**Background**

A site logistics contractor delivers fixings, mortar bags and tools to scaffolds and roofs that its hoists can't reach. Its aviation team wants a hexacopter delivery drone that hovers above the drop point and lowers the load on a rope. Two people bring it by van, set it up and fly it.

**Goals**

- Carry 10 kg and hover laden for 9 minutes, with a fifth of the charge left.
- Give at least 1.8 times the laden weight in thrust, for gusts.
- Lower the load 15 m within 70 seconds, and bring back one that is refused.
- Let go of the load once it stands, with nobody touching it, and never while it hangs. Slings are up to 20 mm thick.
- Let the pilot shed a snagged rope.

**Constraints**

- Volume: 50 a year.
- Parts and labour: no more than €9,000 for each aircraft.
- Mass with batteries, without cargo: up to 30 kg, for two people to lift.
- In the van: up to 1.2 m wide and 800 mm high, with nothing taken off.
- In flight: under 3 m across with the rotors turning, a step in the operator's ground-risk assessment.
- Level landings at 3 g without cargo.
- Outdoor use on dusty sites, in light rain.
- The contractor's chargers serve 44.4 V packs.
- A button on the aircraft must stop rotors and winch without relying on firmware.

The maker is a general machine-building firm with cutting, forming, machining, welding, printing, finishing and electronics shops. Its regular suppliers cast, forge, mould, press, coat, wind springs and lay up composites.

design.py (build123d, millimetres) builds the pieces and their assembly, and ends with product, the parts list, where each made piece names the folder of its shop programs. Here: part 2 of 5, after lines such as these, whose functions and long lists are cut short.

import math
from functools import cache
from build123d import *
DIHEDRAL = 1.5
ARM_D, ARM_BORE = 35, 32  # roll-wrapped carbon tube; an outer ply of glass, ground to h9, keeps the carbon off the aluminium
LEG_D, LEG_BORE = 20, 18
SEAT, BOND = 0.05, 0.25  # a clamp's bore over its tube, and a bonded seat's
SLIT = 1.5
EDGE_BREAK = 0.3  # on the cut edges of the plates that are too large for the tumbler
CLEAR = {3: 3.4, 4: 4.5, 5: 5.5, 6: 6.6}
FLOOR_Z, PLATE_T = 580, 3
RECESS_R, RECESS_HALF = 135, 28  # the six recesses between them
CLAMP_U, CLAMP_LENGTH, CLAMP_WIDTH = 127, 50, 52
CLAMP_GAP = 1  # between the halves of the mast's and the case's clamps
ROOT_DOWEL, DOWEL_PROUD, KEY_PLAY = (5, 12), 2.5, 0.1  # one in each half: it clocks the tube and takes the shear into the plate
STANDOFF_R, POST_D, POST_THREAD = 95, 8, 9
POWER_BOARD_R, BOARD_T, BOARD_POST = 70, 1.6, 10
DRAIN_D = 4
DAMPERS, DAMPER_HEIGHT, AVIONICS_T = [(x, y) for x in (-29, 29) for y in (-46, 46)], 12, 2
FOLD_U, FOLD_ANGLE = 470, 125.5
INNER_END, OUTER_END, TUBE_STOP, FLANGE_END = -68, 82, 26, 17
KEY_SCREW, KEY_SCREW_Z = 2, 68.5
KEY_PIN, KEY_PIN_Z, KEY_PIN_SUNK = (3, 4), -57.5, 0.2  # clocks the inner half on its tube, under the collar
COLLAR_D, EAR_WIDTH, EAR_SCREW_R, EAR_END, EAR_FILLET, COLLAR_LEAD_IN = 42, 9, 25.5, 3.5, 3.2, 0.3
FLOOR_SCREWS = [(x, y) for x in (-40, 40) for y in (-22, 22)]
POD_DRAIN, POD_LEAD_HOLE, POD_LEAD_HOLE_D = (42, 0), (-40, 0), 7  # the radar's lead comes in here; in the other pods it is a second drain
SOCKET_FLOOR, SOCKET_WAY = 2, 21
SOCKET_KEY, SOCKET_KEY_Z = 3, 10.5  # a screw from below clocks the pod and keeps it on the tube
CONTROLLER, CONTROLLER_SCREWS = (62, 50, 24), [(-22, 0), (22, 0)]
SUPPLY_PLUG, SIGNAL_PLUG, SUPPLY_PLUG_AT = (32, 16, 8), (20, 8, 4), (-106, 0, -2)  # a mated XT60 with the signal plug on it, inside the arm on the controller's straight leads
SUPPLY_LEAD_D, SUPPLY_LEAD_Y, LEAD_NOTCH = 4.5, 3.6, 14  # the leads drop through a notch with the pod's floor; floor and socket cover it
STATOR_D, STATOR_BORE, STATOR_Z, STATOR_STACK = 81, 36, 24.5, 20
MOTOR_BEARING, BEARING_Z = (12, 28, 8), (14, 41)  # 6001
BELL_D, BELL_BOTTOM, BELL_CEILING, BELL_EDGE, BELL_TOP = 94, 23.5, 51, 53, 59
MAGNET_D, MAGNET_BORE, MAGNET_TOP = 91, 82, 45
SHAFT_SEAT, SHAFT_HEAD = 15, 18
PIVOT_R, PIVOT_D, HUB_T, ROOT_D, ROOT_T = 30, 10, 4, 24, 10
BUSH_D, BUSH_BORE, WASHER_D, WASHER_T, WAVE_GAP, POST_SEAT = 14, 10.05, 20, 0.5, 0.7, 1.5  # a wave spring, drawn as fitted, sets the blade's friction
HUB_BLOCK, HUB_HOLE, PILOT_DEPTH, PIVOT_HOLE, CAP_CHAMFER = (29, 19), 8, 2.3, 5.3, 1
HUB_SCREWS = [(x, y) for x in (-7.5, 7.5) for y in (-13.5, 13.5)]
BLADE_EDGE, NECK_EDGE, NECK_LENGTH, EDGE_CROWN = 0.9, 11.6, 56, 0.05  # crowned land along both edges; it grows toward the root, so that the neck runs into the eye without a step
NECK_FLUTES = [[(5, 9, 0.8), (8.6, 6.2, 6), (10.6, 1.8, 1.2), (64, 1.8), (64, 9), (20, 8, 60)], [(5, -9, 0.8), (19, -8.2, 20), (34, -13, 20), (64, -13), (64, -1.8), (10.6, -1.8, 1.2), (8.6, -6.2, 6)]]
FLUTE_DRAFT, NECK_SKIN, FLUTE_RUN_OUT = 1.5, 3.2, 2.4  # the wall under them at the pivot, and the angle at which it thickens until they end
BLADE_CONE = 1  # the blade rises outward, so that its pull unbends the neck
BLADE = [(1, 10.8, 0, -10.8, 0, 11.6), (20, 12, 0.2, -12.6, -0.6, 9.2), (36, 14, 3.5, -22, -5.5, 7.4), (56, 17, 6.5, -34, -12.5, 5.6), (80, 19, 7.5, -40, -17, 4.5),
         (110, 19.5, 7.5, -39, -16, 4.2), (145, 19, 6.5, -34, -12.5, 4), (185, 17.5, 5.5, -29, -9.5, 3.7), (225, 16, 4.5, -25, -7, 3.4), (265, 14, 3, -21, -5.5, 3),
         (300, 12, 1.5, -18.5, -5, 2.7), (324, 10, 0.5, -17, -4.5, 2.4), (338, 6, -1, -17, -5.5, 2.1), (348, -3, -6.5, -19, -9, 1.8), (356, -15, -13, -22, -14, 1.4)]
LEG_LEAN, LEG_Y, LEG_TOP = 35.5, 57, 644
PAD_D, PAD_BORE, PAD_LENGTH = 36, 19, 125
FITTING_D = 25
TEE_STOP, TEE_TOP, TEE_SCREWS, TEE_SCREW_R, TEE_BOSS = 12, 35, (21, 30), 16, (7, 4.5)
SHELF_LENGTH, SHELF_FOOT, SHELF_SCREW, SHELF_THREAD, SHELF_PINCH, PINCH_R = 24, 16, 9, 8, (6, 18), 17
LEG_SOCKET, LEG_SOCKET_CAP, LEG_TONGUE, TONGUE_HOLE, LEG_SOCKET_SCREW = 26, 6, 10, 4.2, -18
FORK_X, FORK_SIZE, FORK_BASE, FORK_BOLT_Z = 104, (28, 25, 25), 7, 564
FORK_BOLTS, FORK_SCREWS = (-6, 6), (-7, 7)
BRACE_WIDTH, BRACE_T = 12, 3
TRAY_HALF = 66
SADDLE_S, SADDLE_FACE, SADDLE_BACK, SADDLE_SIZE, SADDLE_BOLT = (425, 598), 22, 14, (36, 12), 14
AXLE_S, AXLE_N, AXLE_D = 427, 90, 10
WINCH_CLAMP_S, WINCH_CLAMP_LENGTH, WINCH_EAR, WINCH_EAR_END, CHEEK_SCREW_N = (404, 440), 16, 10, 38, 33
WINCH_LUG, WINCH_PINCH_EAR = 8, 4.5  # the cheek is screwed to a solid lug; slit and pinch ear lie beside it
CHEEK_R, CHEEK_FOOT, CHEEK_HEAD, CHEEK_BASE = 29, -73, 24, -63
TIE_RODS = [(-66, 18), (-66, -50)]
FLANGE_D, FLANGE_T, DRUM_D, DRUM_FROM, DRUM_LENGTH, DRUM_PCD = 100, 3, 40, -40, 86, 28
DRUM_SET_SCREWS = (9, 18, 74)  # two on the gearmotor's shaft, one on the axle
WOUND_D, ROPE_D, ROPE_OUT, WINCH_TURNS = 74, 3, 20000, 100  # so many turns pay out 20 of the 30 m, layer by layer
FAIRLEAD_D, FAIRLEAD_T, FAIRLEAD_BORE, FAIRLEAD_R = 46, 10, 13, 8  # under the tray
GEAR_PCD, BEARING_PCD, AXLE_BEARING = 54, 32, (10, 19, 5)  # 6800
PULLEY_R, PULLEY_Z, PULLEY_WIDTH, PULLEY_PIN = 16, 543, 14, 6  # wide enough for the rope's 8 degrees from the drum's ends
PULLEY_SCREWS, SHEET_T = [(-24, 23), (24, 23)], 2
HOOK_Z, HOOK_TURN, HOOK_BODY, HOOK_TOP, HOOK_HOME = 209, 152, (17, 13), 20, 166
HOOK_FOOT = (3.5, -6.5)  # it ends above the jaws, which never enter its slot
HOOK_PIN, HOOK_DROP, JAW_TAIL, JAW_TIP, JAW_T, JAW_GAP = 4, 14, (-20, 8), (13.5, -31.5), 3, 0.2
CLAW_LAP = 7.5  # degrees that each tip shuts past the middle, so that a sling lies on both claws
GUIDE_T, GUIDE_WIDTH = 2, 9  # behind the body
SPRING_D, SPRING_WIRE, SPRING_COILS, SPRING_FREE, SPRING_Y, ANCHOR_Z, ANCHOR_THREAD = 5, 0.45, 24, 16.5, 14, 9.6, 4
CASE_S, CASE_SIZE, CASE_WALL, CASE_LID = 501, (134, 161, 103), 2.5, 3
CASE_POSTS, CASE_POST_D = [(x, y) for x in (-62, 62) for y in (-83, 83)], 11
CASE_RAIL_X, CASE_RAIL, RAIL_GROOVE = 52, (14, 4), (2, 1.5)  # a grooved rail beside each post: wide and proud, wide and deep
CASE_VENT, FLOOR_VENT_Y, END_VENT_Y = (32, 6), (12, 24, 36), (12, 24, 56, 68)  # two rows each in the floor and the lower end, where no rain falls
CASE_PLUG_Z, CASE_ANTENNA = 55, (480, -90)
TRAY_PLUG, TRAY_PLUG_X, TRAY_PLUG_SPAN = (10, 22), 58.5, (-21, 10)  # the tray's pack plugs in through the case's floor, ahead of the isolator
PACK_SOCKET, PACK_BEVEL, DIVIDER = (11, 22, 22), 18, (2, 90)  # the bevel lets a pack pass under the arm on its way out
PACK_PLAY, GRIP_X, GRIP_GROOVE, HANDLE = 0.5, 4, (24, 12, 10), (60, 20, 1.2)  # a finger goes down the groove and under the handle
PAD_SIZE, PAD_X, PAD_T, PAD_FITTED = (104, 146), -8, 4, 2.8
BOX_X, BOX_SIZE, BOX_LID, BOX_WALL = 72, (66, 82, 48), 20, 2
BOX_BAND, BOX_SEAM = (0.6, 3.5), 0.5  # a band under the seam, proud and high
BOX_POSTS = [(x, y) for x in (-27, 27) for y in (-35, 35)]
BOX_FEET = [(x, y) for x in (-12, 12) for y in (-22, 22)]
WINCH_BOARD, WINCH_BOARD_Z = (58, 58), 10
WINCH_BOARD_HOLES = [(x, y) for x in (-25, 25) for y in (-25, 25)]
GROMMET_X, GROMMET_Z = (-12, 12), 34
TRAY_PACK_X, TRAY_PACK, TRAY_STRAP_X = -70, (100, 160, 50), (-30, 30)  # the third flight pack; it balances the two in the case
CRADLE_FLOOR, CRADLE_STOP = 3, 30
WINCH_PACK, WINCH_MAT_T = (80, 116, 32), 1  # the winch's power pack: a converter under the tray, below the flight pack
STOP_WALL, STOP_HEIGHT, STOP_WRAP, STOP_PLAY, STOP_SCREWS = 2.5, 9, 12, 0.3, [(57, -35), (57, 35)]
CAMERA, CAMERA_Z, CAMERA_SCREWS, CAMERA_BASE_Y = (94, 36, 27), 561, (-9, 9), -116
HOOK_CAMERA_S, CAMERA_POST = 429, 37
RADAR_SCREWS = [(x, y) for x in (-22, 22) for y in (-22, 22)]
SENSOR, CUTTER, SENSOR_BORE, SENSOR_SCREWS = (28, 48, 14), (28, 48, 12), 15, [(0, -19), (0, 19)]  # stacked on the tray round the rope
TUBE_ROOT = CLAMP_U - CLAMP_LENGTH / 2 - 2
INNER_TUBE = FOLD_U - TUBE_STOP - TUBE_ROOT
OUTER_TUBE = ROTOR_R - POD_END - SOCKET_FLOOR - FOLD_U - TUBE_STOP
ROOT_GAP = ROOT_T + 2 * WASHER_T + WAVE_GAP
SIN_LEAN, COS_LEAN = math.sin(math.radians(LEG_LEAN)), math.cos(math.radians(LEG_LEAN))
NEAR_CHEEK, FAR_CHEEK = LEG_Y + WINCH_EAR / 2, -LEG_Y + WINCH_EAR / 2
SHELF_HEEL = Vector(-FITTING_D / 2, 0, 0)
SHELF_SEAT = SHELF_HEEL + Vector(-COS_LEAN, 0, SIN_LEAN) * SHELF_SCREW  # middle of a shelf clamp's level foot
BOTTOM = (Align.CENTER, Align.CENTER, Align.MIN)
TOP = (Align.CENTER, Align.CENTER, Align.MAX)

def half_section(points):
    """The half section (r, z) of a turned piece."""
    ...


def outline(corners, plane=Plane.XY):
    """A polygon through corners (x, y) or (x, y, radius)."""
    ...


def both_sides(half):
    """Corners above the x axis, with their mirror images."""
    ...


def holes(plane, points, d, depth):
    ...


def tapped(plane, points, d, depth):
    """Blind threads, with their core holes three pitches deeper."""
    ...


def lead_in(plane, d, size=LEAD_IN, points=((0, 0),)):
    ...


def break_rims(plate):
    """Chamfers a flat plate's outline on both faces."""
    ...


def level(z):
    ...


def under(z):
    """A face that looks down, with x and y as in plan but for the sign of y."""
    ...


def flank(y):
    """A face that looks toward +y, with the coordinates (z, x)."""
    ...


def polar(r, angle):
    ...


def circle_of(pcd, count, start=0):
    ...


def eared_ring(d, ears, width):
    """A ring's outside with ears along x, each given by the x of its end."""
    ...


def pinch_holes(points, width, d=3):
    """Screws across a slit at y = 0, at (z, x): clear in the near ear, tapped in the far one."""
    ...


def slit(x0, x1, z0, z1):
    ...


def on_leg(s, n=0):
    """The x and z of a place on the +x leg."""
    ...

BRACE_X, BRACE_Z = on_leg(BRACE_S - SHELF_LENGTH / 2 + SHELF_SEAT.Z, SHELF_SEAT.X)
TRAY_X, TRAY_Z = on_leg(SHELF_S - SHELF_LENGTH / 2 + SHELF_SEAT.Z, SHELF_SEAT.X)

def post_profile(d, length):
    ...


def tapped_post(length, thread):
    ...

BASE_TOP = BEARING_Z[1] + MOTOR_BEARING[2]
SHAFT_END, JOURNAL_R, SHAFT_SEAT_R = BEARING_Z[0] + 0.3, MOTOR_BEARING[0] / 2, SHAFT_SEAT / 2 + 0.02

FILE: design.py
SHAFT_PROFILE = [(JOURNAL_R - 0.5, SHAFT_END), (JOURNAL_R, SHAFT_END + 0.5), (JOURNAL_R, BASE_TOP), (SHAFT_SEAT_R - 0.3, BASE_TOP), (SHAFT_SEAT_R, BASE_TOP + 0.8), (SHAFT_SEAT_R, BELL_TOP),
                 (SHAFT_HEAD / 2, BELL_TOP), (SHAFT_HEAD / 2, BELL_TOP + 1.6), (SHAFT_HEAD / 2 - 0.4, BELL_TOP + 2)]
SHAFT_THREAD = 12


def make_motor_shaft():
    with BuildPart() as shaft:
        revolve(half_section([(0, SHAFT_END), *SHAFT_PROFILE, (0, BELL_TOP + 2)]), Axis.Z)
        tapped(under(SHAFT_END), [(0, 0)], 5, SHAFT_THREAD)
    return shaft.part


SPACER_D, SPACER_BORE, SPACER_LENGTH = 15, 12.1, BEARING_Z[1] - BEARING_Z[0] - MOTOR_BEARING[2]


def make_bearing_spacer():
    with BuildPart() as spacer:
        Cylinder(SPACER_D / 2, SPACER_LENGTH, align=BOTTOM)
        holes(level(SPACER_LENGTH), [(0, 0)], SPACER_BORE, SPACER_LENGTH)
    return spacer.part


PIVOTS = [(PIVOT_R, 0), (-PIVOT_R, 0)]
PIVOT_POST, BLOCK_HEIGHT = ROOT_GAP + POST_SEAT, ROOT_GAP - 0.2  # the cap is screwed hard on the posts, and steadies their tops


def make_propeller_hub():
    with BuildPart() as hub:
        with BuildSketch() as foot:
            SlotCenterToCenter(2 * PIVOT_R, ROOT_D)
            Circle(19.5)
            fillet([v for v in foot.vertices() if 10 < abs(v.X) < 20 and abs(abs(v.Y) - ROOT_D / 2) < 0.01], 5)
        extrude(amount=HUB_T)
        with BuildSketch(level(HUB_T)):
            RectangleRounded(*HUB_BLOCK, 2)
        extrude(amount=BLOCK_HEIGHT)
        with Locations(level(HUB_T)), Locations(*PIVOTS):
            Cylinder(PIVOT_D / 2, PIVOT_POST, align=BOTTOM)
        holes(level(HUB_T + PIVOT_POST), PIVOTS, 5, HUB_T + PIVOT_POST)
        holes(level(HUB_T), HUB_SCREWS, CLEAR[3], HUB_T)
        holes(under(0), [(0, 0)], SHAFT_HEAD + SEAT, PILOT_DEPTH)
        lead_in(under(0), SHAFT_HEAD + SEAT, 0.3)
        holes(level(HUB_T + BLOCK_HEIGHT), [(0, 0)], HUB_HOLE, HUB_T + BLOCK_HEIGHT)
    return hub.part


def make_propeller_cap():
    with BuildPart() as cap:
        with BuildSketch() as plan:
            Rectangle(2 * PIVOT_R, 16)
            with Locations(*PIVOTS):
                Circle(ROOT_D / 2)
            fillet([v for v in plan.vertices() if abs(abs(v.Y) - 8) < 0.01], 12)
        extrude(amount=HUB_T)
        chamfer(cap.edges().group_by(Axis.Z)[-1], CAP_CHAMFER)
        holes(level(HUB_T), PIVOTS, PIVOT_HOLE, HUB_T)
        holes(under(0), PIVOTS, PIVOT_D + SEAT, POST_SEAT)
        holes(level(HUB_T), [(0, 0)], HUB_HOLE, HUB_T)
    return cap.part


AEROFOIL = [(0, 0), (0.04, 0.45), (0.14, 0.82), (0.32, 1), (0.55, 0.85), (0.8, 0.45), (1, 0)]  # shares of the chord and of the thickness


def camber_line(x, lead_y, lead_z, trail_y, trail_z, hand):
    """hand 1 turns anticlockwise seen from above."""
    camber, rise = 0.035 * max(lead_y - trail_y - 21, 0), max(x - ROOT_D / 2, 0) * math.tan(math.radians(BLADE_CONE))
    return [(x, hand * (lead_y + (trail_y - lead_y) * s), rise + lead_z + (trail_z - lead_z) * s + camber * 4 * s * (1 - s)) for s, _ in AEROFOIL]


def blade_section(row, hand):
    line, thick = camber_line(*row[:5], hand), row[5]
    land = BLADE_EDGE + (NECK_EDGE - BLADE_EDGE) * math.cos(math.pi / 2 * min(row[0] / NECK_LENGTH, 1)) ** 2
    back, belly = ([(x, y, z + side * (land + (thick - land) * f) / 2) for (x, y, z), (_, f) in zip(line, AEROFOIL)] for side in (1, -1))
    steps = [math.sqrt(s) for s, _ in AEROFOIL]
    crown = Vector(0, hand * EDGE_CROWN * land, 0)
    return Face(Wire([Edge.make_spline([Vector(p) for p in back], parameters=steps), Edge.make_spline([Vector(back[-1]), Vector(line[-1]) - crown, Vector(belly[-1])]),
                      Edge.make_spline([Vector(p) for p in belly], parameters=steps), Edge.make_spline([Vector(belly[0]), Vector(line[0]) + crown, Vector(back[0])])]))


def faired(rows, count):
    """Rows at even stations, on curves that pass through the given ones without overshoot."""
    rates = [[(v - u) / (b[0] - a[0]) for u, v in zip(a, b)] for a, b in zip(rows, rows[1:])]
    slopes = [rates[0], *([2 * p * q / (p + q) if p * q > 0 else 0 for p, q in zip(a, b)] for a, b in zip(rates, rates[1:])), rates[-1]]
    for n in range(count):
        x = rows[0][0] + (rows[-1][0] - rows[0][0]) * n / (count - 1)
        k = max(i for i, row in enumerate(rows[:-1]) if row[0] <= x)
        step = rows[k + 1][0] - rows[k][0]
        t = (x - rows[k][0]) / step
        yield [(1 + 2 * t) * (1 - t) ** 2 * a + t * (1 - t) ** 2 * step * p + t * t * (3 - 2 * t) * b + t * t * (t - 1) * step * q
               for a, b, p, q in zip(rows[k], rows[k + 1], slopes[k], slopes[k + 1])]


def blade(hand):
    """The two blades of a propeller are paired to 0.1 g at the tip on a balance."""
    r, half = ROOT_D / 2, ROOT_T / 2
    with BuildPart() as wing:
        loft([blade_section(row, hand) for row in faired(BLADE, 30)])
        with Locations((0, 0, half + 1), (0, 0, -half - 1)):  # the eye's faces run on into the neck
            Box(2 * BLADE[1][0], 2 * ROOT_D, 2, mode=Mode.SUBTRACT)
    with BuildPart() as flutes:
        for corners in NECK_FLUTES:
            extrude(outline([(x, hand * y, *radius) for x, y, *radius in corners], level(ROOT_T)), 2 * ROOT_T, dir=(0, 0, -1), taper=FLUTE_DRAFT)
        add(Pos(0, 0, NECK_SKIN) * Rot(0, -FLUTE_RUN_OUT, 0) * wing.part, mode=Mode.INTERSECT)
    with BuildPart() as part:
        add(wing.part)
        revolve(half_section([(0, -half), (r - 0.4, -half), (r, 0), (r - 0.4, half), (0, half)]), Axis.Z)
        add(flutes.part, mode=Mode.SUBTRACT)
        holes(level(half), [(0, 0)], BUSH_D - 0.05, ROOT_T)
    return part.part


def make_blade_ccw():
    return blade(1)


def make_blade_cw():
    return blade(-1)


# ---------------------------------------------------------------- Landing gear

def make_tee():
    """Bonded on the tube that runs through it along y; pinches the tube that ends in it along z, which at a skid is bonded too."""
    with BuildPart() as tee:
        extrude(eared_ring(FITTING_D, [TEE_SCREW_R + 4], EAR_WIDTH), TEE_TOP)
        extrude(outline([(FITTING_D / 2, -1), (24, -1), (24, 19), (FITTING_D / 2, 8)], Plane.XZ), 10, both=True, mode=Mode.SUBTRACT)
        Cylinder(FITTING_D / 2 + 0.5, FITTING_D + 3, rotation=(90, 0, 0))
        pilots = [(z, TEE_SCREW_R) for z in TEE_SCREWS]
        with Locations(flank(-EAR_WIDTH / 2)), Locations(*pilots):
            Cylinder(TEE_BOSS[0] / 2, TEE_BOSS[1], align=TOP)
        holes(flank(20), [(0, 0)], LEG_D + BOND, 40)
        holes(level(TEE_TOP), [(0, 0)], LEG_D + 0.1, TEE_TOP - TEE_STOP)
        lead_in(level(TEE_TOP), LEG_D + 0.1)
        for side in (flank(FITTING_D / 2 + 1.5), Plane.XZ.offset(FITTING_D / 2 + 1.5)):
            lead_in(side, LEG_D + BOND)
        slit(0, 30, TEE_STOP + 3, TEE_TOP)
        holes(flank(EAR_WIDTH / 2), pilots, 2.3, EAR_WIDTH + TEE_BOSS[1])
        holes(flank(EAR_WIDTH / 2), pilots, 3.2, EAR_WIDTH / 2)
    return tee.part


def make_skid_pad():
    with BuildPart() as pad:
        Cylinder(PAD_D / 2, PAD_LENGTH, align=BOTTOM)
        holes(level(PAD_LENGTH), [(0, 0)], PAD_BORE, PAD_LENGTH)
    return pad.part


SHELF_TOE = SHELF_HEEL + Vector(-COS_LEAN, 0, SIN_LEAN) * SHELF_FOOT
SHELF_WASTE = [(SHELF_HEEL.X, 0), (SHELF_TOE.X, SHELF_TOE.Z), (SHELF_TOE.X + (SHELF_LENGTH - SHELF_TOE.Z) * SIN_LEAN / COS_LEAN, SHELF_LENGTH), (SHELF_TOE.X - 2, SHELF_LENGTH), (SHELF_TOE.X - 2, 0)]
SHELF_FACE = Plane(SHELF_SEAT, x_dir=(COS_LEAN, 0, -SIN_LEAN), z_dir=(-SIN_LEAN, 0, -COS_LEAN))


def make_shelf_clamp():
    """Pinches a leg tube; its foot lies level for a brace or the tray."""
    with BuildPart() as clamp:
        extrude(eared_ring(FITTING_D, [PINCH_R + EAR_END, SHELF_TOE.X - 1], EAR_WIDTH), SHELF_LENGTH)
        extrude(outline(SHELF_WASTE, Plane.XZ), 10, both=True, mode=Mode.SUBTRACT)
        holes(level(SHELF_LENGTH), [(0, 0)], LEG_D + SEAT, SHELF_LENGTH)
        lead_in(level(SHELF_LENGTH), LEG_D + SEAT)
        lead_in(under(0), LEG_D + SEAT)
        slit(0, 30, 0, SHELF_LENGTH)
        pinch_holes([(z, PINCH_R) for z in SHELF_PINCH], EAR_WIDTH)
        tapped(SHELF_FACE, [(0, 0)], 4, SHELF_THREAD)
    return clamp.part


def upright(x, z):
    """A place at the top of the +x leg, in the leg socket's x and z."""
    x0, z0 = on_leg(LEG_TOP)
    return (x - x0) * COS_LEAN + (z - z0) * SIN_LEAN, (z - z0) * COS_LEAN - (x - x0) * SIN_LEAN


TONGUE_BOLTS = [upright(FORK_X + x, FORK_BOLT_Z) for x in FORK_BOLTS]
LEG_SOCKET_SLIT = 17


def make_leg_socket():
    """Pinches the top of a leg tube; z = 0 is the tube's end."""
    reach, top = PINCH_R + EAR_END, FLOOR_Z - FORK_BASE - 1
    with BuildPart() as socket:
        extrude(level(-LEG_SOCKET) * eared_ring(FITTING_D, [-reach, reach], LEG_TONGUE), LEG_SOCKET + LEG_SOCKET_CAP)
        tongue = [(-reach, LEG_SOCKET_CAP), (reach + 2, LEG_SOCKET_CAP), (*upright(FORK_X + 12, top), 3), (*upright(FORK_X - 13, top), 3)]
        extrude(outline(tongue, Plane.XZ), LEG_TONGUE / 2, both=True)
        holes(under(-LEG_SOCKET), [(0, 0)], LEG_D + SEAT, LEG_SOCKET)
        lead_in(under(-LEG_SOCKET), LEG_D + SEAT)
        slit(-30, 30, -LEG_SOCKET, LEG_SOCKET_SLIT - LEG_SOCKET)
        pinch_holes([(LEG_SOCKET_SCREW, x) for x in (-PINCH_R, PINCH_R)], LEG_TONGUE)
        holes(flank(LEG_TONGUE / 2), [(z, x) for x, z in TONGUE_BOLTS], TONGUE_HOLE, LEG_TONGUE)
    return socket.part


def make_leg_fork():
    """Hangs under the lower plate, which lies on z = 0."""
    length, width, height = FORK_SIZE
    with BuildPart() as fork:
        with BuildSketch():
            RectangleRounded(length, width, 2)
        extrude(amount=-height)
        with Locations((0, 0, -FORK_BASE)):
            Box(length, LEG_TONGUE + 0.1, height, align=TOP, mode=Mode.SUBTRACT)
        holes(level(0), [(x, 0) for x in FORK_SCREWS], 4, FORK_BASE)
        pinch_holes([(FORK_BOLT_Z - FLOOR_Z, x) for x in FORK_BOLTS], width, 4)
    return fork.part


def make_brace():
    with BuildPart() as brace:
        with BuildSketch():
            SlotCenterToCenter(2 * BRACE_X, BRACE_WIDTH)
        extrude(amount=BRACE_T)
        break_rims(brace)
        holes(level(BRACE_T), [(BRACE_X, 0), (-BRACE_X, 0)], CLEAR[4], BRACE_T)
    return brace.part


STRAP_WIDTH, STRAP_T = 20, 1.5
STRAP_SLOT = (STRAP_WIDTH + 6, 4)


def make_tray():
    with BuildPart() as tray:
        with BuildSketch():
            RectangleRounded(2 * TRAY_X + 14, 2 * TRAY_HALF + 4, 6)
            with Locations(*[(TRAY_PACK_X, side * (WINCH_PACK[1] + STRAP_T) / 2) for side in (1, -1)]):
                SlotOverall(*STRAP_SLOT, mode=Mode.SUBTRACT)
        extrude(amount=PLATE_T)
        chamfer(tray.edges().filter_by(Plane.XY), EDGE_BREAK)  # the outline, and the slots that the strap runs through
        top = level(PLATE_T)
        holes(top, [(x, y) for x in (-TRAY_X, TRAY_X) for y in (-LEG_Y, LEG_Y)], CLEAR[4], PLATE_T)
        holes(top, SENSOR_SCREWS + [(BOX_X + x, y) for x, y in BOX_FEET], CLEAR[3], PLATE_T)
        holes(top, [(TRAY_PACK_X + side * x, y) for side in (1, -1) for x, y in STOP_SCREWS], CLEAR[3], PLATE_T)
        holes(top, [(0, 0)], SENSOR_BORE + 1, PLATE_T)
        holes(top, [(BOX_X, 0)], 8, PLATE_T)
    return tray.part


def make_pack_stop():
    """Cups one side of the winch converter, which its strap holds to the tray."""
    length, width = (size + 2 * STOP_PLAY for size in WINCH_PACK[:2])
    with BuildPart() as stop:
        with BuildSketch():
            RectangleRounded(length + 2 * STOP_WALL, width + 2 * STOP_WALL, STOP_WALL + 2)
            RectangleRounded(length, width, 2, mode=Mode.SUBTRACT)
            with Locations((length / 2, 0)):
                Rectangle(2 * STOP_WRAP, 2 * width, mode=Mode.INTERSECT)
            with Locations(*STOP_SCREWS):
                Circle(POST_D / 2)
                Rectangle(STOP_SCREWS[0][0] - length / 2, POST_D, align=(Align.MAX, Align.CENTER))
        extrude(amount=STOP_HEIGHT)
        holes(level(STOP_HEIGHT), STOP_SCREWS, 2.3, STOP_HEIGHT)
    return stop.part


CRADLE_SCREWS = [(side * x, y) for side in (1, -1) for x, y in STOP_SCREWS]


def make_pack_cradle():
    """The tray's flight pack slides in from behind, up to a stop. Its two straps, and the winch converter's, run in channels under the floor."""
    width, length, height = TRAY_PACK[0] + 2 * STOP_PLAY, TRAY_PACK[1], CRADLE_FLOOR + STOP_HEIGHT
    with BuildPart() as cradle:
        Box(width + 2 * STOP_WALL, length, height, align=BOTTOM)
        with Locations(level(CRADLE_FLOOR)):
            Box(width, length, height, align=BOTTOM, mode=Mode.SUBTRACT)
        with Locations((0, -length / 2)):
            Box(CRADLE_STOP, STOP_WALL, height, align=(Align.CENTER, Align.MAX, Align.MIN))
        with BuildSketch():
            with Locations(*[(0, y) for _, y in STOP_SCREWS]):
                SlotCenterToCenter(2 * STOP_SCREWS[0][0], POST_D + 2)
        extrude(amount=CRADLE_FLOOR)
        with Locations(*[(x, 0) for x in (0, *TRAY_STRAP_X)]):
            Box(STRAP_WIDTH + 2, length, STRAP_T, align=BOTTOM, mode=Mode.SUBTRACT)
        holes(level(CRADLE_FLOOR), CRADLE_SCREWS, 3.2, CRADLE_FLOOR)
    return cradle.part


def saddle_half(height, bolt):
    """Half of a block that clamps a plate to a leg tube; y points away from the parting."""
    width, length = SADDLE_SIZE
    with BuildPart() as half:
        with BuildSketch():
            with Locations((0, (height + CLAMP_GAP / 2) / 2)):
                RectangleRounded(width, height - CLAMP_GAP / 2, 1)
            Circle((LEG_D + SEAT) / 2, mode=Mode.SUBTRACT)
        extrude(amount=length / 2, both=True)
        holes(flank(height), [(0, -SADDLE_BOLT), (0, SADDLE_BOLT)], bolt, height)
    return half.part


def make_saddle():
    return saddle_half(SADDLE_FACE, CLEAR[3])


def make_saddle_cap():
    return saddle_half(SADDLE_BACK, 3)


# ---------------------------------------------------------------- Winch

WINCH_SLIT_Y, WINCH_PINCH_SPAN = WINCH_EAR / 2 - WINCH_LUG - SLIT / 2, WINCH_LUG + SLIT + WINCH_PINCH_EAR


def make_winch_clamp():
    """Only the pinch screw crosses the slit, so that the winch slides on its tubes with the cheeks screwed tight."""
    face, ear_end = WINCH_EAR / 2, PINCH_R + EAR_END
    lug, back = face - WINCH_LUG, face - WINCH_PINCH_SPAN
    with BuildPart() as clamp:
        with BuildSketch() as plan:
            Circle(FITTING_D / 2)
            add(outline([(0, back), (ear_end, back, 1), (ear_end, lug, EAR_FILLET), (WINCH_EAR_END, lug, 1), (WINCH_EAR_END, face, 1), (0, face)]))
            fillet([v for v in plan.vertices() if v.X > 0 and abs(math.hypot(v.X, v.Y) - FITTING_D / 2) < 0.01], EAR_FILLET)
        extrude(amount=WINCH_CLAMP_LENGTH / 2, both=True)
        holes(level(WINCH_CLAMP_LENGTH / 2), [(0, 0)], LEG_D + SEAT, WINCH_CLAMP_LENGTH)
        lead_in(level(WINCH_CLAMP_LENGTH / 2), LEG_D + SEAT)
        lead_in(under(-WINCH_CLAMP_LENGTH / 2), LEG_D + SEAT)
        with Locations((0, WINCH_SLIT_Y)):
            slit(0, 40, -WINCH_CLAMP_LENGTH, WINCH_CLAMP_LENGTH)
        holes(flank(face), [(0, PINCH_R)], 3, WINCH_PINCH_SPAN)
        holes(flank(face), [(0, PINCH_R)], CLEAR[3], WINCH_LUG)
        holes(flank(face), [(0, CHEEK_SCREW_N)], 4, WINCH_LUG)
    return clamp.part


CHEEK_SCREWS = [(s - AXLE_S, CHEEK_SCREW_N - AXLE_N) for s in WINCH_CLAMP_S]
GEAR_SCREWS, BEARING_SCREWS, DRUM_SCREWS = circle_of(GEAR_PCD, 3, 60), circle_of(BEARING_PCD, 3), circle_of(DRUM_PCD, 6, 30)


def cheek(radius, screws, screw_d, bore):
    with BuildPart() as plate:
        with BuildSketch() as plan:
            add(outline([(CHEEK_FOOT, CHEEK_BASE, 1.5), (CHEEK_HEAD, CHEEK_BASE, 1.5), (CHEEK_HEAD, 0), (0, 0), (0, radius), (CHEEK_FOOT, radius, 1.5),
                         (CHEEK_FOOT, 6), (CHEEK_FOOT + 6, 6, 3.5), (CHEEK_FOOT + 6, -34, 3.5), (CHEEK_FOOT, -34)]))
            Circle(radius)
            fillet([v for v in plan.vertices() if abs(v.X - CHEEK_HEAD) < 0.01 and -radius < v.Y < 0], 5)
        extrude(amount=PLATE_T)
        holes(level(PLATE_T), CHEEK_SCREWS + TIE_RODS, CLEAR[4], PLATE_T)
        holes(level(PLATE_T), screws, CLEAR[screw_d], PLATE_T)
        holes(level(PLATE_T), [(0, 0)], bore, PLATE_T)
    return plate.part


def make_bearing_cheek():
    return cheek(CHEEK_R, BEARING_SCREWS, 3, 16)


def make_motor_cheek():
    return cheek(CHEEK_R + 6, GEAR_SCREWS, 5, 20.2)


TIE_ROD_LENGTH = NEAR_CHEEK - FAR_CHEEK - PLATE_T


def make_tie_rod():
    return tapped_post(TIE_ROD_LENGTH, 4)


DRUM_SPIGOT = 16
DRUM_OUTSIDE = [(DRUM_SPIGOT / 2 - 0.4, DRUM_LENGTH + FLANGE_T), (DRUM_SPIGOT / 2, DRUM_LENGTH + FLANGE_T - 0.4), (DRUM_SPIGOT / 2, DRUM_LENGTH), (DRUM_D / 2, DRUM_LENGTH),
                (DRUM_D / 2, 0), (DRUM_SPIGOT / 2, 0), (DRUM_SPIGOT / 2, 0.4 - FLANGE_T), (DRUM_SPIGOT / 2 - 0.4, -FLANGE_T)]
ROPE_ANCHOR = DRUM_LENGTH / 2


def make_drum_core():
    with BuildPart() as core:
        revolve(half_section([(0, DRUM_LENGTH + FLANGE_T), *DRUM_OUTSIDE, (0, -FLANGE_T)]), Axis.Z)
        holes(level(DRUM_LENGTH + FLANGE_T), [(0, 0)], AXLE_D + 0.02, DRUM_LENGTH + 2 * FLANGE_T)
        lead_in(level(DRUM_LENGTH + FLANGE_T), AXLE_D + 0.02)
        lead_in(under(-FLANGE_T), AXLE_D + 0.02)
        tapped(level(DRUM_LENGTH), DRUM_SCREWS, 3, 8)
        tapped(under(0), [(x, -y) for x, y in DRUM_SCREWS], 3, 8)
        holes(Plane.YZ.offset(DRUM_D / 2), [(0, z) for z in DRUM_SET_SCREWS], 5, DRUM_D / 2)
        holes(Plane.YZ.offset(DRUM_D / 2), [(0, ROPE_ANCHOR)], ROPE_D + 1, DRUM_D)  # the rope's end is tied through here
    return core.part


def make_drum_flange():
    with BuildPart() as flange:
        Cylinder(FLANGE_D / 2, FLANGE_T, align=BOTTOM)
        holes(level(FLANGE_T), [(0, 0)], DRUM_SPIGOT + 0.1, FLANGE_T)
        holes(level(FLANGE_T), DRUM_SCREWS, CLEAR[3], FLANGE_T)
    return flange.part


AXLE_FROM, AXLE_LENGTH, AXLE_FLAT, AXLE_FLAT_WIDTH = 18, 60, 1, 7
AXLE_FLATS = (DRUM_FROM + DRUM_SET_SCREWS[-1] - AXLE_FROM, AXLE_LENGTH - 6)


def make_drum_axle():
    with BuildPart() as axle:
        revolve(half_section([(0, AXLE_LENGTH), *post_profile(AXLE_D, AXLE_LENGTH), (0, 0)]), Axis.Z)
        with Locations(*[(AXLE_D - AXLE_FLAT, 0, z) for z in AXLE_FLATS]):
            Box(AXLE_D, AXLE_D, AXLE_FLAT_WIDTH, mode=Mode.SUBTRACT)
    return axle.part


FLANGE_BEARING_D, FLANGE_BEARING_T = 40, 7
AXLE_SEAT_R = (AXLE_BEARING[1] - 0.01) / 2  # a light fit for the thin ring, which the cheek shuts in

BEARING_FLANGE_BORE = [(AXLE_BEARING[1] / 2 + 0.4, FLANGE_BEARING_T), (AXLE_SEAT_R, FLANGE_BEARING_T - 0.4), (AXLE_SEAT_R, FLANGE_BEARING_T - AXLE_BEARING[2]),
                       (8, FLANGE_BEARING_T - AXLE_BEARING[2]), (8, 0)]


def make_bearing_flange():
    with BuildPart() as flange:
        revolve(half_section(post_profile(FLANGE_BEARING_D, FLANGE_BEARING_T) + BEARING_FLANGE_BORE[::-1]), Axis.Z)
        holes(level(FLANGE_BEARING_T), BEARING_SCREWS, 3, FLANGE_BEARING_T)
    return flange.part


AXLE_COLLAR, AXLE_COLLAR_T = 18, 12


def make_axle_collar():
    with BuildPart() as collar:
        with BuildSketch():
            RectangleRounded(AXLE_COLLAR + 2, AXLE_COLLAR, 3)
        extrude(amount=AXLE_COLLAR_T)
        holes(level(AXLE_COLLAR_T), [(0, 0)], AXLE_D + SEAT, AXLE_COLLAR_T)
        lead_in(level(AXLE_COLLAR_T), AXLE_D + SEAT)
        lead_in(under(0), AXLE_D + SEAT)
        holes(Plane.YZ.offset(AXLE_COLLAR / 2 + 1), [(0, AXLE_COLLAR_T / 2)], 4, AXLE_COLLAR / 2)
    return collar.part


PULLEY_RIM = PULLEY_R + 4
PULLEY_ROOT = PULLEY_R - ROPE_D / 2
PULLEY_GROOVE, PULLEY_FLARE = 5, 30


def make_pulley():
    round_, (flank_r, flank_z) = PULLEY_GROOVE / 2, polar(PULLEY_WIDTH, PULLEY_FLARE)
    apex = PULLEY_ROOT + round_ - round_ / math.sin(math.radians(PULLEY_FLARE))
    with BuildPart() as pulley:
        Cylinder(PULLEY_RIM, PULLEY_WIDTH)
        revolve(outline([(apex, 0, round_), (apex + flank_r, -flank_z), (apex + flank_r, flank_z)], Plane.XZ), Axis.Z, mode=Mode.SUBTRACT)
        holes(level(PULLEY_WIDTH / 2), [(0, 0)], PULLEY_PIN + 0.1, PULLEY_WIDTH)
    return pulley.part


def make_fairlead():
    """The rope runs on its bell mouth when the aircraft leans or the load swings; it leads the splice in, and stops the hook's eye. z = 0 is its mouth."""
    bore = FAIRLEAD_BORE / 2
    with BuildPart() as fairlead:
        revolve(outline([(bore, 0, FAIRLEAD_R), *post_profile(FAIRLEAD_D, FAIRLEAD_T)[::-1], (bore + 1, FAIRLEAD_T), (bore, FAIRLEAD_T - 1)], Plane.XZ), Axis.Z)
        holes(level(FAIRLEAD_T), SENSOR_SCREWS, 3, FAIRLEAD_T)
    return fairlead.part


def clip_pin_profile(d, head, grip, groove, clip, tail):
    """A headed pin from z = 0 down, with an E-clip's groove under its grip."""
    low = -grip - clip - 0.1
    return [(head[0] / 2 - 0.3, head[1]), (head[0] / 2, head[1] - 0.3), (head[0] / 2, 0), (d / 2, 0), (d / 2, -grip), (groove / 2, -grip), (groove / 2, low), (d / 2, low),
            (d / 2, low - tail + 0.4), (d / 2 - 0.4, low - tail)]


def clip_pin(profile):
    with BuildPart() as pin:
        revolve(half_section([(0, profile[0][1]), *profile, (0, profile[-1][1])]), Axis.Z)
    return pin.part


PULLEY_CHEEK_Y = PULLEY_WIDTH / 2 + 0.3
PULLEY_GRIP = 2 * (PULLEY_CHEEK_Y + SHEET_T) + 0.1
PULLEY_PIN_PROFILE = clip_pin_profile(PULLEY_PIN, (10, 2), PULLEY_GRIP, 5, 0.7, 2)


def make_pulley_pin():
    return clip_pin(PULLEY_PIN_PROFILE)


def angle_bracket(foot, web):
    """Bent from sheet: the foot lies under z = 0 and runs toward +y, the web hangs down beside y = 0. foot: its width and reach; web: its half outline (x, z)."""
    bend = 2 * SHEET_T
    with BuildPart() as bracket:
        extrude(outline([(-foot[0] / 2, bend), (foot[0] / 2, bend), (foot[0] / 2, foot[1], 3), (-foot[0] / 2, foot[1], 3)]), SHEET_T, dir=(0, 0, -1))
        extrude(outline([(foot[0] / 2, -bend), *web, *[(-c[0], *c[1:]) for c in reversed(web)], (-foot[0] / 2, -bend)], Plane.XZ), SHEET_T, dir=(0, 1, 0))
        with BuildSketch(Plane.YZ):
            with Locations((bend, -bend)):
                Circle(bend)
                Circle(bend - SHEET_T, mode=Mode.SUBTRACT)
                Rectangle(bend, bend, align=(Align.MAX, Align.MIN), mode=Mode.INTERSECT)
        extrude(amount=foot[0] / 2, both=True)
    return bracket.part


PULLEY_FOOT, PULLEY_WEB = (72, 24), [(36, -44, 6), (14, -66, 6)]
CAMERA_FOOT, CAMERA_WEB = (32, 26), [(16, -27, 3)]


def make_pulley_bracket():
    with BuildPart() as bracket:
        add(angle_bracket(PULLEY_FOOT, PULLEY_WEB))
        holes(level(0), [(x, y - PULLEY_CHEEK_Y) for x, y in PULLEY_SCREWS], CLEAR[4], SHEET_T)
        holes(flank(SHEET_T), [(PULLEY_Z - FLOOR_Z, 0)], PULLEY_PIN + 0.1, SHEET_T)
    return bracket.part


def make_camera_bracket():
    with BuildPart() as bracket:
        add(angle_bracket(CAMERA_FOOT, CAMERA_WEB))
        holes(level(0), [(x, CAMERA_BASE_Y + RECESS_R) for x in CAMERA_SCREWS], CLEAR[3], SHEET_T)
        holes(flank(SHEET_T), [(CAMERA_Z - FLOOR_Z, x) for x in CAMERA_SCREWS], CLEAR[3], SHEET_T)
    return bracket.part


# ---------------------------------------------------------------- Hook

JAW_SIDE = JAW_T + JAW_GAP / 2
HOOK_SLOT, HOOK_SLOT_TOP = 2 * JAW_SIDE + 0.3, 6
HOOK_HEAD, HOOK_CLIP = (8, 2.5), (3.2, 0.6)
LINK_LENGTH = math.hypot(JAW_TAIL[0], HOOK_DROP - JAW_TAIL[1])
LINK_WIDTH, CLAW_FROM = 9, -12
TIP_ANGLE = math.degrees(math.atan2(JAW_TIP[0], -JAW_TIP[1]))
JAW_SWING = TIP_ANGLE + CLAW_LAP
TAIL_SHUT = polar(math.hypot(*JAW_TAIL), math.degrees(math.atan2(JAW_TAIL[1], -JAW_TAIL[0])) + JAW_SWING)
HOOK_STROKE = TAIL_SHUT[1] + math.sqrt(LINK_LENGTH ** 2 - TAIL_SHUT[0] ** 2) - HOOK_DROP
GUIDE_BACK, GUIDE_BOSS = HOOK_BODY[1] / 2 + 0.1 + GUIDE_T, HOOK_BODY[1] / 2 - JAW_SIDE
GUIDE_SLOT = (HOOK_DROP + 0.05, HOOK_DROP + ANCHOR_Z + HOOK_STROKE + 0.3)  # the top pin meets its lower end when the jaws are open
TOP_GRIP, TAIL_GRIP, CENTRE_GRIP = (front + back + 0.1 for front, back in ((HOOK_BODY[1] / 2, GUIDE_BACK), (JAW_SIDE, JAW_SIDE), (JAW_SIDE, GUIDE_BACK)))
LONG_PIN_PROFILE = clip_pin_profile(HOOK_PIN, HOOK_HEAD, TOP_GRIP, *HOOK_CLIP, 1.5)
TAIL_PIN_PROFILE = clip_pin_profile(HOOK_PIN, HOOK_HEAD, TAIL_GRIP, *HOOK_CLIP, 1.5)
CENTRE_PIN_PROFILE = clip_pin_profile(HOOK_PIN, HOOK_HEAD, CENTRE_GRIP, *HOOK_CLIP, 6.5)
SPRING_GROOVE = (-JAW_SIDE - SPRING_Y, 0.9, 3)  # place, width, diameter
SPRING_FOOT = HOOK_PIN / 2 - HOOK_DROP
SPRING_FITTED = ANCHOR_Z - 1.5 - SPRING_FOOT


def make_hook_body():
    half, (toe, foot) = HOOK_BODY[0] / 2, HOOK_FOOT
    with BuildPart() as body:
        extrude(outline([(half, HOOK_TOP), (-half, HOOK_TOP), (-half, 3, 6), (-toe, foot, 1.5), (toe, foot, 1.5), (half, 3, 6)], Plane.XZ), HOOK_BODY[1] / 2, both=True)
        with Locations((0, 0, HOOK_SLOT_TOP)):
            Box(30, HOOK_SLOT, 30, align=TOP, mode=Mode.SUBTRACT)
        holes(flank(HOOK_BODY[1] / 2), [(0, 0)], HOOK_PIN + 0.1, HOOK_BODY[1])
        holes(level(HOOK_TOP), [(0, 0)], 5, HOOK_TOP - HOOK_SLOT_TOP)
        tapped(Plane.XZ.offset(HOOK_BODY[1] / 2), [(0, ANCHOR_Z)], 3, ANCHOR_THREAD)
    return body.part


def make_hook_link():
    with BuildPart() as link:
        with BuildSketch():
            with Locations((LINK_LENGTH / 2, 0)):
                SlotCenterToCenter(LINK_LENGTH, LINK_WIDTH)
        extrude(amount=JAW_T)
        holes(level(JAW_T), [(0, 0), (LINK_LENGTH, 0)], HOOK_PIN + 0.1, JAW_T)
    return link.part


def make_hook_jaw():
    """Half-lapped at its pin like a plier, and at its tip, which shuts against the step of the other claw; y is up."""
    tip_x, tip_y = JAW_TIP
    heel = Vector(tip_x, tip_y) * 1.07
    with BuildPart() as jaw:
        with BuildSketch() as plan:
            with BuildLine():
                ThreePointArc((0, 4.5), (26, -12), heel)
                Line(heel, JAW_TIP)
                ThreePointArc(JAW_TIP, (20, -14), (0, -4.5))
                Line((0, -4.5), (0, 4.5))
            make_face()
            Circle(5.5)
            SlotCenterPoint((JAW_TAIL[0] / 2, JAW_TAIL[1] / 2), JAW_TAIL, LINK_WIDTH)
        extrude(amount=JAW_SIDE, both=True)
        with Locations((0, CLAW_FROM, -JAW_GAP / 2)):
            Box(80, 40, 10, align=(Align.CENTER, Align.MIN, Align.MIN), mode=Mode.SUBTRACT)
        extrude(outline([(0, 0), (0, -60), polar(60, TIP_ANGLE + 2 * CLAW_LAP - 90)], level(-JAW_GAP / 2)), 10, dir=(0, 0, 1), mode=Mode.SUBTRACT)
        holes(level(0), [(0, 0), JAW_TAIL], HOOK_PIN + 0.1, JAW_SIDE)
    return jaw.part


def make_hook_guide():
    """Sits on the centre pin and slides on the top pin and the spring's anchor, so that the tongs open evenly; y is up."""
    top = GUIDE_SLOT[1]
    with BuildPart() as guide:
        with BuildSketch():
            SlotCenterPoint((0, top / 2), (0, top), GUIDE_WIDTH)
            SlotCenterPoint((0, sum(GUIDE_SLOT) / 2), (0, top), HOOK_PIN + 0.1, mode=Mode.SUBTRACT)
        extrude(amount=GUIDE_T)
        Cylinder(GUIDE_WIDTH / 2, GUIDE_T + GUIDE_BOSS, align=BOTTOM)
        holes(level(GUIDE_T + GUIDE_BOSS), [(0, 0)], HOOK_PIN + 0.03, GUIDE_T + GUIDE_BOSS)
    return guide.part


def make_hook_pin():
    return clip_pin(LONG_PIN_PROFILE)


def make_tail_pin():
    return clip_pin(TAIL_PIN_PROFILE)


def make_centre_pin():
    z, width, d = SPRING_GROOVE
    with BuildPart() as pin:
        add(clip_pin(CENTRE_PIN_PROFILE))
        revolve(half_section([(d / 2, z - width / 2), (HOOK_PIN, z - width / 2), (HOOK_PIN, z + width / 2), (d / 2, z + width / 2)]), Axis.Z, mode=Mode.SUBTRACT)
    return pin.part


def make_hook_spring():
    """Pulls the centre pin up, which opens the jaws once the load is off."""
    with BuildPart() as spring:
        Cylinder(SPRING_D / 2, SPRING_FITTED, align=BOTTOM)
        holes(level(SPRING_FITTED), [(0, 0)], SPRING_D - 2 * SPRING_WIRE, SPRING_FITTED)
    return spring.part


# ---------------------------------------------------------------- Battery case and driver box

CASE_PLATE_S = (SADDLE_S[0] - 12, SADDLE_S[1] + 10)
SADDLE_BOLTS = [(s, side * LEG_Y + y) for s in SADDLE_S for side in (1, -1) for y in (-SADDLE_BOLT, SADDLE_BOLT)]


def make_case_plate():
    """x runs up the leg from the case's middle."""
    low, high = (s - CASE_S for s in CASE_PLATE_S)
    with BuildPart() as plate:
        extrude(outline(both_sides([(high, 78, 6), (70, 90, 20), (0, 99, 20), (-40, 99, 20), (low, 85, 6)])), PLATE_T, dir=(0, 0, 1))
        with BuildSketch():
            RectangleRounded(84, 100, 15)
            with Locations((TRAY_PLUG_X, 0)):
                RectangleRounded(TRAY_PLUG[0] + 4, TRAY_PLUG[1] + 4, 2)
        extrude(amount=PLATE_T, mode=Mode.SUBTRACT)
        top = level(PLATE_T)
        holes(top, [(s - CASE_S, y) for s, y in SADDLE_BOLTS] + [(HOOK_CAMERA_S - CASE_S, y) for y in CAMERA_SCREWS], CLEAR[3], PLATE_T)
        holes(top, CASE_POSTS, CLEAR[4], PLATE_T)
        holes(top, [(CASE_ANTENNA[0] - CASE_S, -CASE_ANTENNA[1])], CLEAR[6], PLATE_T)
    return plate.part


def make_camera_post():
    with BuildPart() as post:
        revolve(half_section([(0, CAMERA_POST), *post_profile(POST_D, CAMERA_POST), (0, 0)]), Axis.Z)
        holes(level(CAMERA_POST), [(0, 0)], CLEAR[3], CAMERA_POST)
    return post.part


PLUG_BODY, CASE_CELL, CASE_RIB, LEAD_ROOM = (30, 14), 46, 1.6, 12
BAY = (CASE_SIZE[0] - 2 * CASE_WALL, (CASE_SIZE[1] - DIVIDER[0]) / 2 - CASE_WALL, CASE_SIZE[2] - CASE_WALL)
PACK_Y, SOCKET_X = (BAY[1] + DIVIDER[0]) / 2, (BAY[0] - PACK_SOCKET[0]) / 2


def make_battery_case():
    """x runs up the leg, z out from the case plate."""
    length, width, height = CASE_SIZE
    with BuildPart() as case:
        with BuildSketch():
            RectangleRounded(length, width, 6)
        extrude(amount=height)
        with Locations(*CASE_POSTS):
            Cylinder(CASE_POST_D / 2, height, align=BOTTOM)
        with Locations((0, 0, CASE_WALL)):
            Box(length - 2 * CASE_WALL, width - 2 * CASE_WALL, height, align=BOTTOM, mode=Mode.SUBTRACT)
        with Locations(*[(length / 2 - CASE_WALL, y) for y in (-60, 60)]):  # stops that keep room for the leads
            Box(LEAD_ROOM, 3, height, align=(Align.MAX, Align.CENTER, Align.MIN))
        with Locations((-LEAD_ROOM / 2, 0)):
            Box(length - 2 * CASE_WALL - LEAD_ROOM, *DIVIDER, align=BOTTOM)
        with BuildSketch(Plane.XZ, mode=Mode.PRIVATE) as grid:  # the ribs of the two sides
            with Locations((0, height / 2)):
                with GridLocations(1, CASE_CELL, 1, 2):
                    Rectangle(length, CASE_RIB)
                Rectangle(CASE_RIB, height)
                with GridLocations(CASE_CELL, 1, 2, 1):
                    for turn in (45, -45):
                        Rectangle(2 * length, CASE_RIB, rotation=turn)
                with GridLocations(3 * CASE_CELL, 1, 2, 1):
                    for turn in (45, -45):
                        Rectangle(2 * length, CASE_RIB, rotation=turn)
                Rectangle(length - 14, height, mode=Mode.INTERSECT)
        for side in (1, -1):
            extrude(Pos(0, side * (width / 2 - 0.5), 0) * grid.sketch, 2.5, dir=(0, side, 0))
        with Locations(*[(x, y, 0) for x in (-length / 2, length / 2) for y in (-42, 42)]):  # rails on top and bottom
            Cylinder(2.5, height, align=BOTTOM)
        with BuildSketch():
            with GridLocations(2 * CASE_RAIL_X, width + CASE_RAIL[1], 2, 2):
                Rectangle(*CASE_RAIL)
            with GridLocations(2 * CASE_RAIL_X, width + 2 * CASE_RAIL[1] - RAIL_GROOVE[1], 2, 2):
                Rectangle(*RAIL_GROOVE, mode=Mode.SUBTRACT)
        extrude(amount=height)
        for face, places in ((Plane.XY, FLOOR_VENT_Y), (Plane((-length / 2, 0, height / 2), x_dir=(0, 0, 1), z_dir=(1, 0, 0)), END_VENT_Y)):
            with BuildSketch(face):
                with Locations(*[(0, side * y) for y in places for side in (1, -1)]), GridLocations(CASE_VENT[0] + 6, 1, 2, 1):
                    SlotOverall(*CASE_VENT)
            extrude(amount=CASE_WALL, mode=Mode.SUBTRACT)
        with Locations((TRAY_PLUG_X, 0)):
            Box(TRAY_PLUG[0] + 0.3, TRAY_PLUG[1] + 0.3, CASE_WALL, align=BOTTOM, mode=Mode.SUBTRACT)
        holes(under(0), CASE_POSTS, 3.3, 16)
        holes(level(height), CASE_POSTS, 5, 8)
        with Locations((length / 2, 0, CASE_PLUG_Z)):
            Box(8, PLUG_BODY[0] + 0.3, PLUG_BODY[1] + 0.3, mode=Mode.SUBTRACT)
        holes(Plane.ZY.offset(length / 2), [(CASE_WALL + DRAIN_D / 2 + 0.5, y) for y in (-width / 4, width / 4)], DRAIN_D, CASE_WALL)
    return case.part


def make_battery_lid():
    length, width, _ = CASE_SIZE
    with BuildPart() as lid:
        with BuildSketch():
            with Locations((-4, 0)):
                RectangleRounded(length + 16, width + 19, 8)
        extrude(amount=CASE_LID)
        holes(level(CASE_LID), CASE_POSTS, CLEAR[4], CASE_LID)
    return lid.part


def box_shell(height):
    """Open at z = height, with a post in each corner."""
    length, width, _ = BOX_SIZE
    with BuildPart() as shell:
        with BuildSketch():
            RectangleRounded(length, width, 4)
        extrude(amount=height)
        fillet(shell.edges().group_by(Axis.Z)[0], 1.5)
        with BuildSketch(level(BOX_WALL)):
            RectangleRounded(length - 2 * BOX_WALL, width - 2 * BOX_WALL, 2)
            with Locations(*[(x + math.copysign(2, x), y + math.copysign(2, y)) for x, y in BOX_POSTS]):
                RectangleRounded(12, 12, 4, mode=Mode.SUBTRACT)
        extrude(amount=height, mode=Mode.SUBTRACT)
    return shell.part


GROMMET_HOLE = 14


def make_driver_box():
    length, width, height = BOX_SIZE
    with BuildPart() as box:
        add(box_shell(height))
        with BuildSketch(level(height)):
            RectangleRounded(length + 2 * BOX_BAND[0], width + 2 * BOX_BAND[0], 4 + BOX_BAND[0])
            RectangleRounded(length - 1, width - 1, 3.5, mode=Mode.SUBTRACT)
        extrude(amount=-BOX_BAND[1])
        with Locations(*WINCH_BOARD_HOLES):
            with Locations((0, 0, 1)):
                Cylinder(3.5, WINCH_BOARD_Z - 1, align=BOTTOM)
        with Locations(*BOX_FEET):
            Cylinder(3.5, WINCH_BOARD_Z - 3, align=BOTTOM)
        holes(level(WINCH_BOARD_Z), WINCH_BOARD_HOLES, 2.3, WINCH_BOARD_Z - 1.2)
        holes(under(0), BOX_FEET, 2.3, WINCH_BOARD_Z - 3)
        holes(level(height), BOX_POSTS, 2.3, 10)
        holes(under(0), [(0, 0)], DRAIN_D, BOX_WALL)
        holes(flank(width / 2), [(GROMMET_Z, x) for x in GROMMET_X], GROMMET_HOLE, BOX_WALL)
        holes(Plane.YZ.offset(length / 2), [(0, GROMMET_Z)], GROMMET_HOLE, BOX_WALL)
    return box.part


def make_driver_lid():
    """Drawn upside down, its rim at the top."""
    with BuildPart() as lid:
        add(box_shell(BOX_LID))
        chamfer(lid.faces().sort_by(Axis.Z)[-1].outer_wire().edges(), BOX_SEAM)
        holes(under(0), BOX_POSTS, 3.2, BOX_LID)
        holes(under(0), BOX_POSTS, 6, BOX_LID - 3)
    return lid.part


def make_winch_board():
    with BuildPart() as board:
        with BuildSketch():
            RectangleRounded(*WINCH_BOARD, 3)
        extrude(amount=BOARD_T)
        holes(level(BOARD_T), WINCH_BOARD_HOLES, 3.2, BOARD_T)
    return board.part


def make_radar_plate():
    with BuildPart() as plate:
        extrude(outline(both_sides([(46, 27, 5), (28, 33, 10), (-28, 33, 10), (-46, 27, 5)])), SHEET_T, dir=(0, 0, 1))
        holes(level(SHEET_T), FLOOR_SCREWS + RADAR_SCREWS, CLEAR[3], SHEET_T)
        holes(level(SHEET_T), [POD_LEAD_HOLE], POD_LEAD_HOLE_D, SHEET_T)
    return plate.part


def make_battery_pad():
    with BuildPart() as pad:
        with BuildSketch():
            with Locations((PAD_X, 0)):
                RectangleRounded(*PAD_SIZE, 8)
            with Locations((GRIP_X, PACK_Y), (GRIP_X, -PACK_Y)):
                RectangleRounded(HANDLE[0] + 4, HANDLE[1] + 6, 3, mode=Mode.SUBTRACT)
        extrude(amount=PAD_T)
    return pad.part


# ---------------------------------------------------------------- Bought parts

CAP_HEAD = {2: (3.8, 2, 1.5), 3: (5.5, 3, 2.5), 4: (7, 4, 3), 5: (8.5, 5, 4)}  # diameter, height, key
BUTTON_HEAD = {3: (5.7, 1.65, 2), 4: (7.6, 2.2, 2.5), 5: (9.5, 2.75, 3)}
TAPPING_HEAD = {2.9: (5.5, 2.4), 4.2: (8, 3.1)}
LOCK_NUT = {3: (5.5, 2.4, 4), 4: (7, 3.2, 5)}  # across flats, metal, height


def key_socket(z, key, depth):
    with BuildSketch(level(z)) as socket:
        RegularPolygon(key / 2, 6, major_radius=False)
    extrude(socket.sketch, -depth, mode=Mode.SUBTRACT)


@cache
def cap_screw(d, length):
    head, height, key = CAP_HEAD[d]
    with BuildPart() as screw:
        revolve(half_section([(0, -length), (0.38 * d, -length), (d / 2, 0.12 * d - length), (d / 2, 0), (head / 2, 0), (head / 2, 0.9 * height), (0.45 * head, height), (0, height)]), Axis.Z)
        key_socket(height, key, 0.55 * height)
    return screw.part


@cache
def button_screw(d, length):
    head, height, key = BUTTON_HEAD[d]
    with BuildPart() as screw:
        revolve(half_section([(0, -length), (0.38 * d, -length), (d / 2, 0.12 * d - length), (d / 2, 0), (head / 2, 0), (head / 2, 0.15 * height), (0.41 * head, 0.6 * height),
                              (0.25 * head, height), (0, height)]), Axis.Z)
        key_socket(height, key, 0.6 * height)
    return screw.part


@cache
def tapping_screw(d, length):
    head, height = TAPPING_HEAD[d]
    with BuildPart() as screw:
        revolve(half_section([(0, -length), (0.1 * d, -length), (d / 2, 0.8 * d - length), (d / 2, 0), (head / 2, 0), (head / 2, 0.58 * height), (0.33 * head, height), (0, height)]), Axis.Z)
        with Locations((0, 0, height)):
            for turn in (0, 90):
                Box(0.5 * head, 0.12 * head, height, rotation=(0, 0, turn), mode=Mode.SUBTRACT)
    return screw.part


def set_screw(d, length):
    with BuildPart() as screw:
        revolve(half_section([(0, -length), (0.38 * d, -length), (d / 2, 0.12 * d - length), (d / 2, 0), (0, 0)]), Axis.Z)
        key_socket(0, d / 2, d / 2)
    return screw.part


@cache
def nut(d, flats, metal, height):
    with BuildPart() as part:
        with BuildSketch():
            RegularPolygon(flats / 2, 6, major_radius=False)
        extrude(amount=metal)
        Cylinder(0.46 * flats, height, align=BOTTOM)
        holes(level(height), [(0, 0)], d, height)
    return part.part


@cache
def tube(d, bore, length):
    with BuildPart() as part:
        Cylinder(d / 2, length, align=BOTTOM)
        if bore:
            holes(level(length), [(0, 0)], bore, length)
    return part.part


def inner_tube():
    """Cross-drilled upright for the root's dowels, and in its top for the hinge's pin."""
    with BuildPart() as part:
        add(tube(ARM_D, ARM_BORE, INNER_TUBE))
        with Locations((0, 0, CLAMP_U - TUBE_ROOT)):
            Cylinder((ROOT_DOWEL[0] + KEY_PLAY) / 2, 2 * ARM_D, rotation=(90 + DIHEDRAL, 0, 0), mode=Mode.SUBTRACT)
        holes(flank(ARM_D / 2), [(FOLD_U + KEY_PIN_Z - TUBE_ROOT, 0)], KEY_PIN[0] + KEY_PLAY, ARM_D / 2)
    return part.part


def outer_tube():
    """Cross-drilled for the key screws of hinge and pod."""
    with BuildPart() as part:
        add(tube(ARM_D, ARM_BORE, OUTER_TUBE))
        holes(Plane.YZ.offset(ARM_D / 2), [(0, KEY_SCREW_Z - TUBE_STOP)], KEY_SCREW + KEY_PLAY, ARM_D)
        holes(Plane.XZ.offset(ARM_D / 2), [(0, OUTER_TUBE + SOCKET_FLOOR - SOCKET_KEY_Z)], SOCKET_KEY + KEY_PLAY, ARM_D / 2)
    return part.part


def turned(*points):
    with BuildPart() as part:
        revolve(half_section(points), Axis.Z)
    return part.part


def outer_ring(bore, d, width):
    """A sealed bearing's outer ring with its seals; bore: where they meet the inner ring."""
    race = d / 2 - 0.16 * (d - bore)
    return turned((bore / 2, 0.3), (race, 0.3), (race, 0), (d / 2, 0), (d / 2, width), (race, width), (race, width - 0.3), (bore / 2, width - 0.3))


def e_clip(groove, d, thick):
    with BuildPart() as clip:
        Cylinder(d / 2, thick, align=BOTTOM)
        holes(level(thick), [(0, 0)], groove, thick)
        Box(d, 0.83 * groove, thick, align=(Align.MIN, Align.CENTER, Align.MIN), mode=Mode.SUBTRACT)
    return clip.part


def o_ring(bore, cord):
    with BuildPart() as ring:
        Torus((bore + cord) / 2, cord / 2)
    return ring.part


def block(length, width, height, radius=3, tapped_top=(), tapped_bottom=()):
    with BuildPart() as unit:
        with BuildSketch():
            RectangleRounded(length, width, radius)
        extrude(amount=height)
        if tapped_top:
            holes(level(height), tapped_top, 3, 7)
        if tapped_bottom:
            holes(under(0), tapped_bottom, 3, 7)
    return unit.part


def stator():
    """36 wound teeth on a spoked core."""
    with BuildPart() as part:
        with BuildSketch(level(STATOR_Z)):
            Circle(STATOR_D / 2)
            Circle(STATOR_BORE / 2, mode=Mode.SUBTRACT)
            with PolarLocations(STATOR_D / 2, 36, 5):
                Rectangle(3, 1.4, mode=Mode.SUBTRACT)
            with PolarLocations(23.5, 6, 30):
                SlotOverall(14, 6, rotation=90, mode=Mode.SUBTRACT)
        extrude(amount=STATOR_STACK)
        with BuildSketch(level(STATOR_Z - 3.5)):
            with PolarLocations(34, 36):
                RectangleRounded(9, 4.8, 1.5)
        extrude(amount=STATOR_STACK + 7)
    return part.part


def magnet_ring():
    """42 magnets in a steel yoke."""
    with BuildPart() as part:
        with BuildSketch(level(BELL_BOTTOM + 0.5)):
            Circle(MAGNET_D / 2)
            Circle(MAGNET_BORE / 2, mode=Mode.SUBTRACT)
            with PolarLocations(MAGNET_BORE / 2, 42):
                Rectangle(5, 1, mode=Mode.SUBTRACT)
        extrude(amount=MAGNET_TOP - BELL_BOTTOM - 0.5)
    return part.part


def supply_plug():
    """With the two leads that carry it from the controller's face."""
    x, _, z = SUPPLY_PLUG_AT
    with BuildPart() as plug:
        with BuildSketch(Plane.YZ.offset(x)):
            with Locations((0, z)):
                RectangleRounded(*SUPPLY_PLUG[1:], 1.5)
        extrude(amount=SUPPLY_PLUG[0] / 2, both=True)
        with Locations((x, 0, z + SUPPLY_PLUG[2] / 2)):
            Box(*SIGNAL_PLUG, align=BOTTOM)
        with BuildSketch(Plane.YZ.offset(x)):
            with Locations((SUPPLY_LEAD_Y, z), (-SUPPLY_LEAD_Y, z)):
                Circle(SUPPLY_LEAD_D / 2)
        extrude(amount=-x - CONTROLLER[0] / 2)
    return plug.part


def flight_controller():
    with BuildPart() as unit:
        add(block(44, 80, 16))
        with Locations((0, 0, 16)):
            Box(38, 38, 15, align=BOTTOM)
    return unit.part


def damper():
    """A rubber ball whose necks button into two plates; z = 0 is the top of the lower one."""
    top = DAMPER_HEIGHT + AVIONICS_T
    return turned((1.5, -PLATE_T - 1.5), (4.6, -PLATE_T - 1.5), (4.6, -PLATE_T), (3.5, -PLATE_T), (3.5, 0), (5.5, 0), (7, 4), (7, DAMPER_HEIGHT - 4), (5.5, DAMPER_HEIGHT), (3.5, DAMPER_HEIGHT),
                  (3.5, top), (4.6, top), (4.6, top + 1.5), (1.5, top + 1.5))
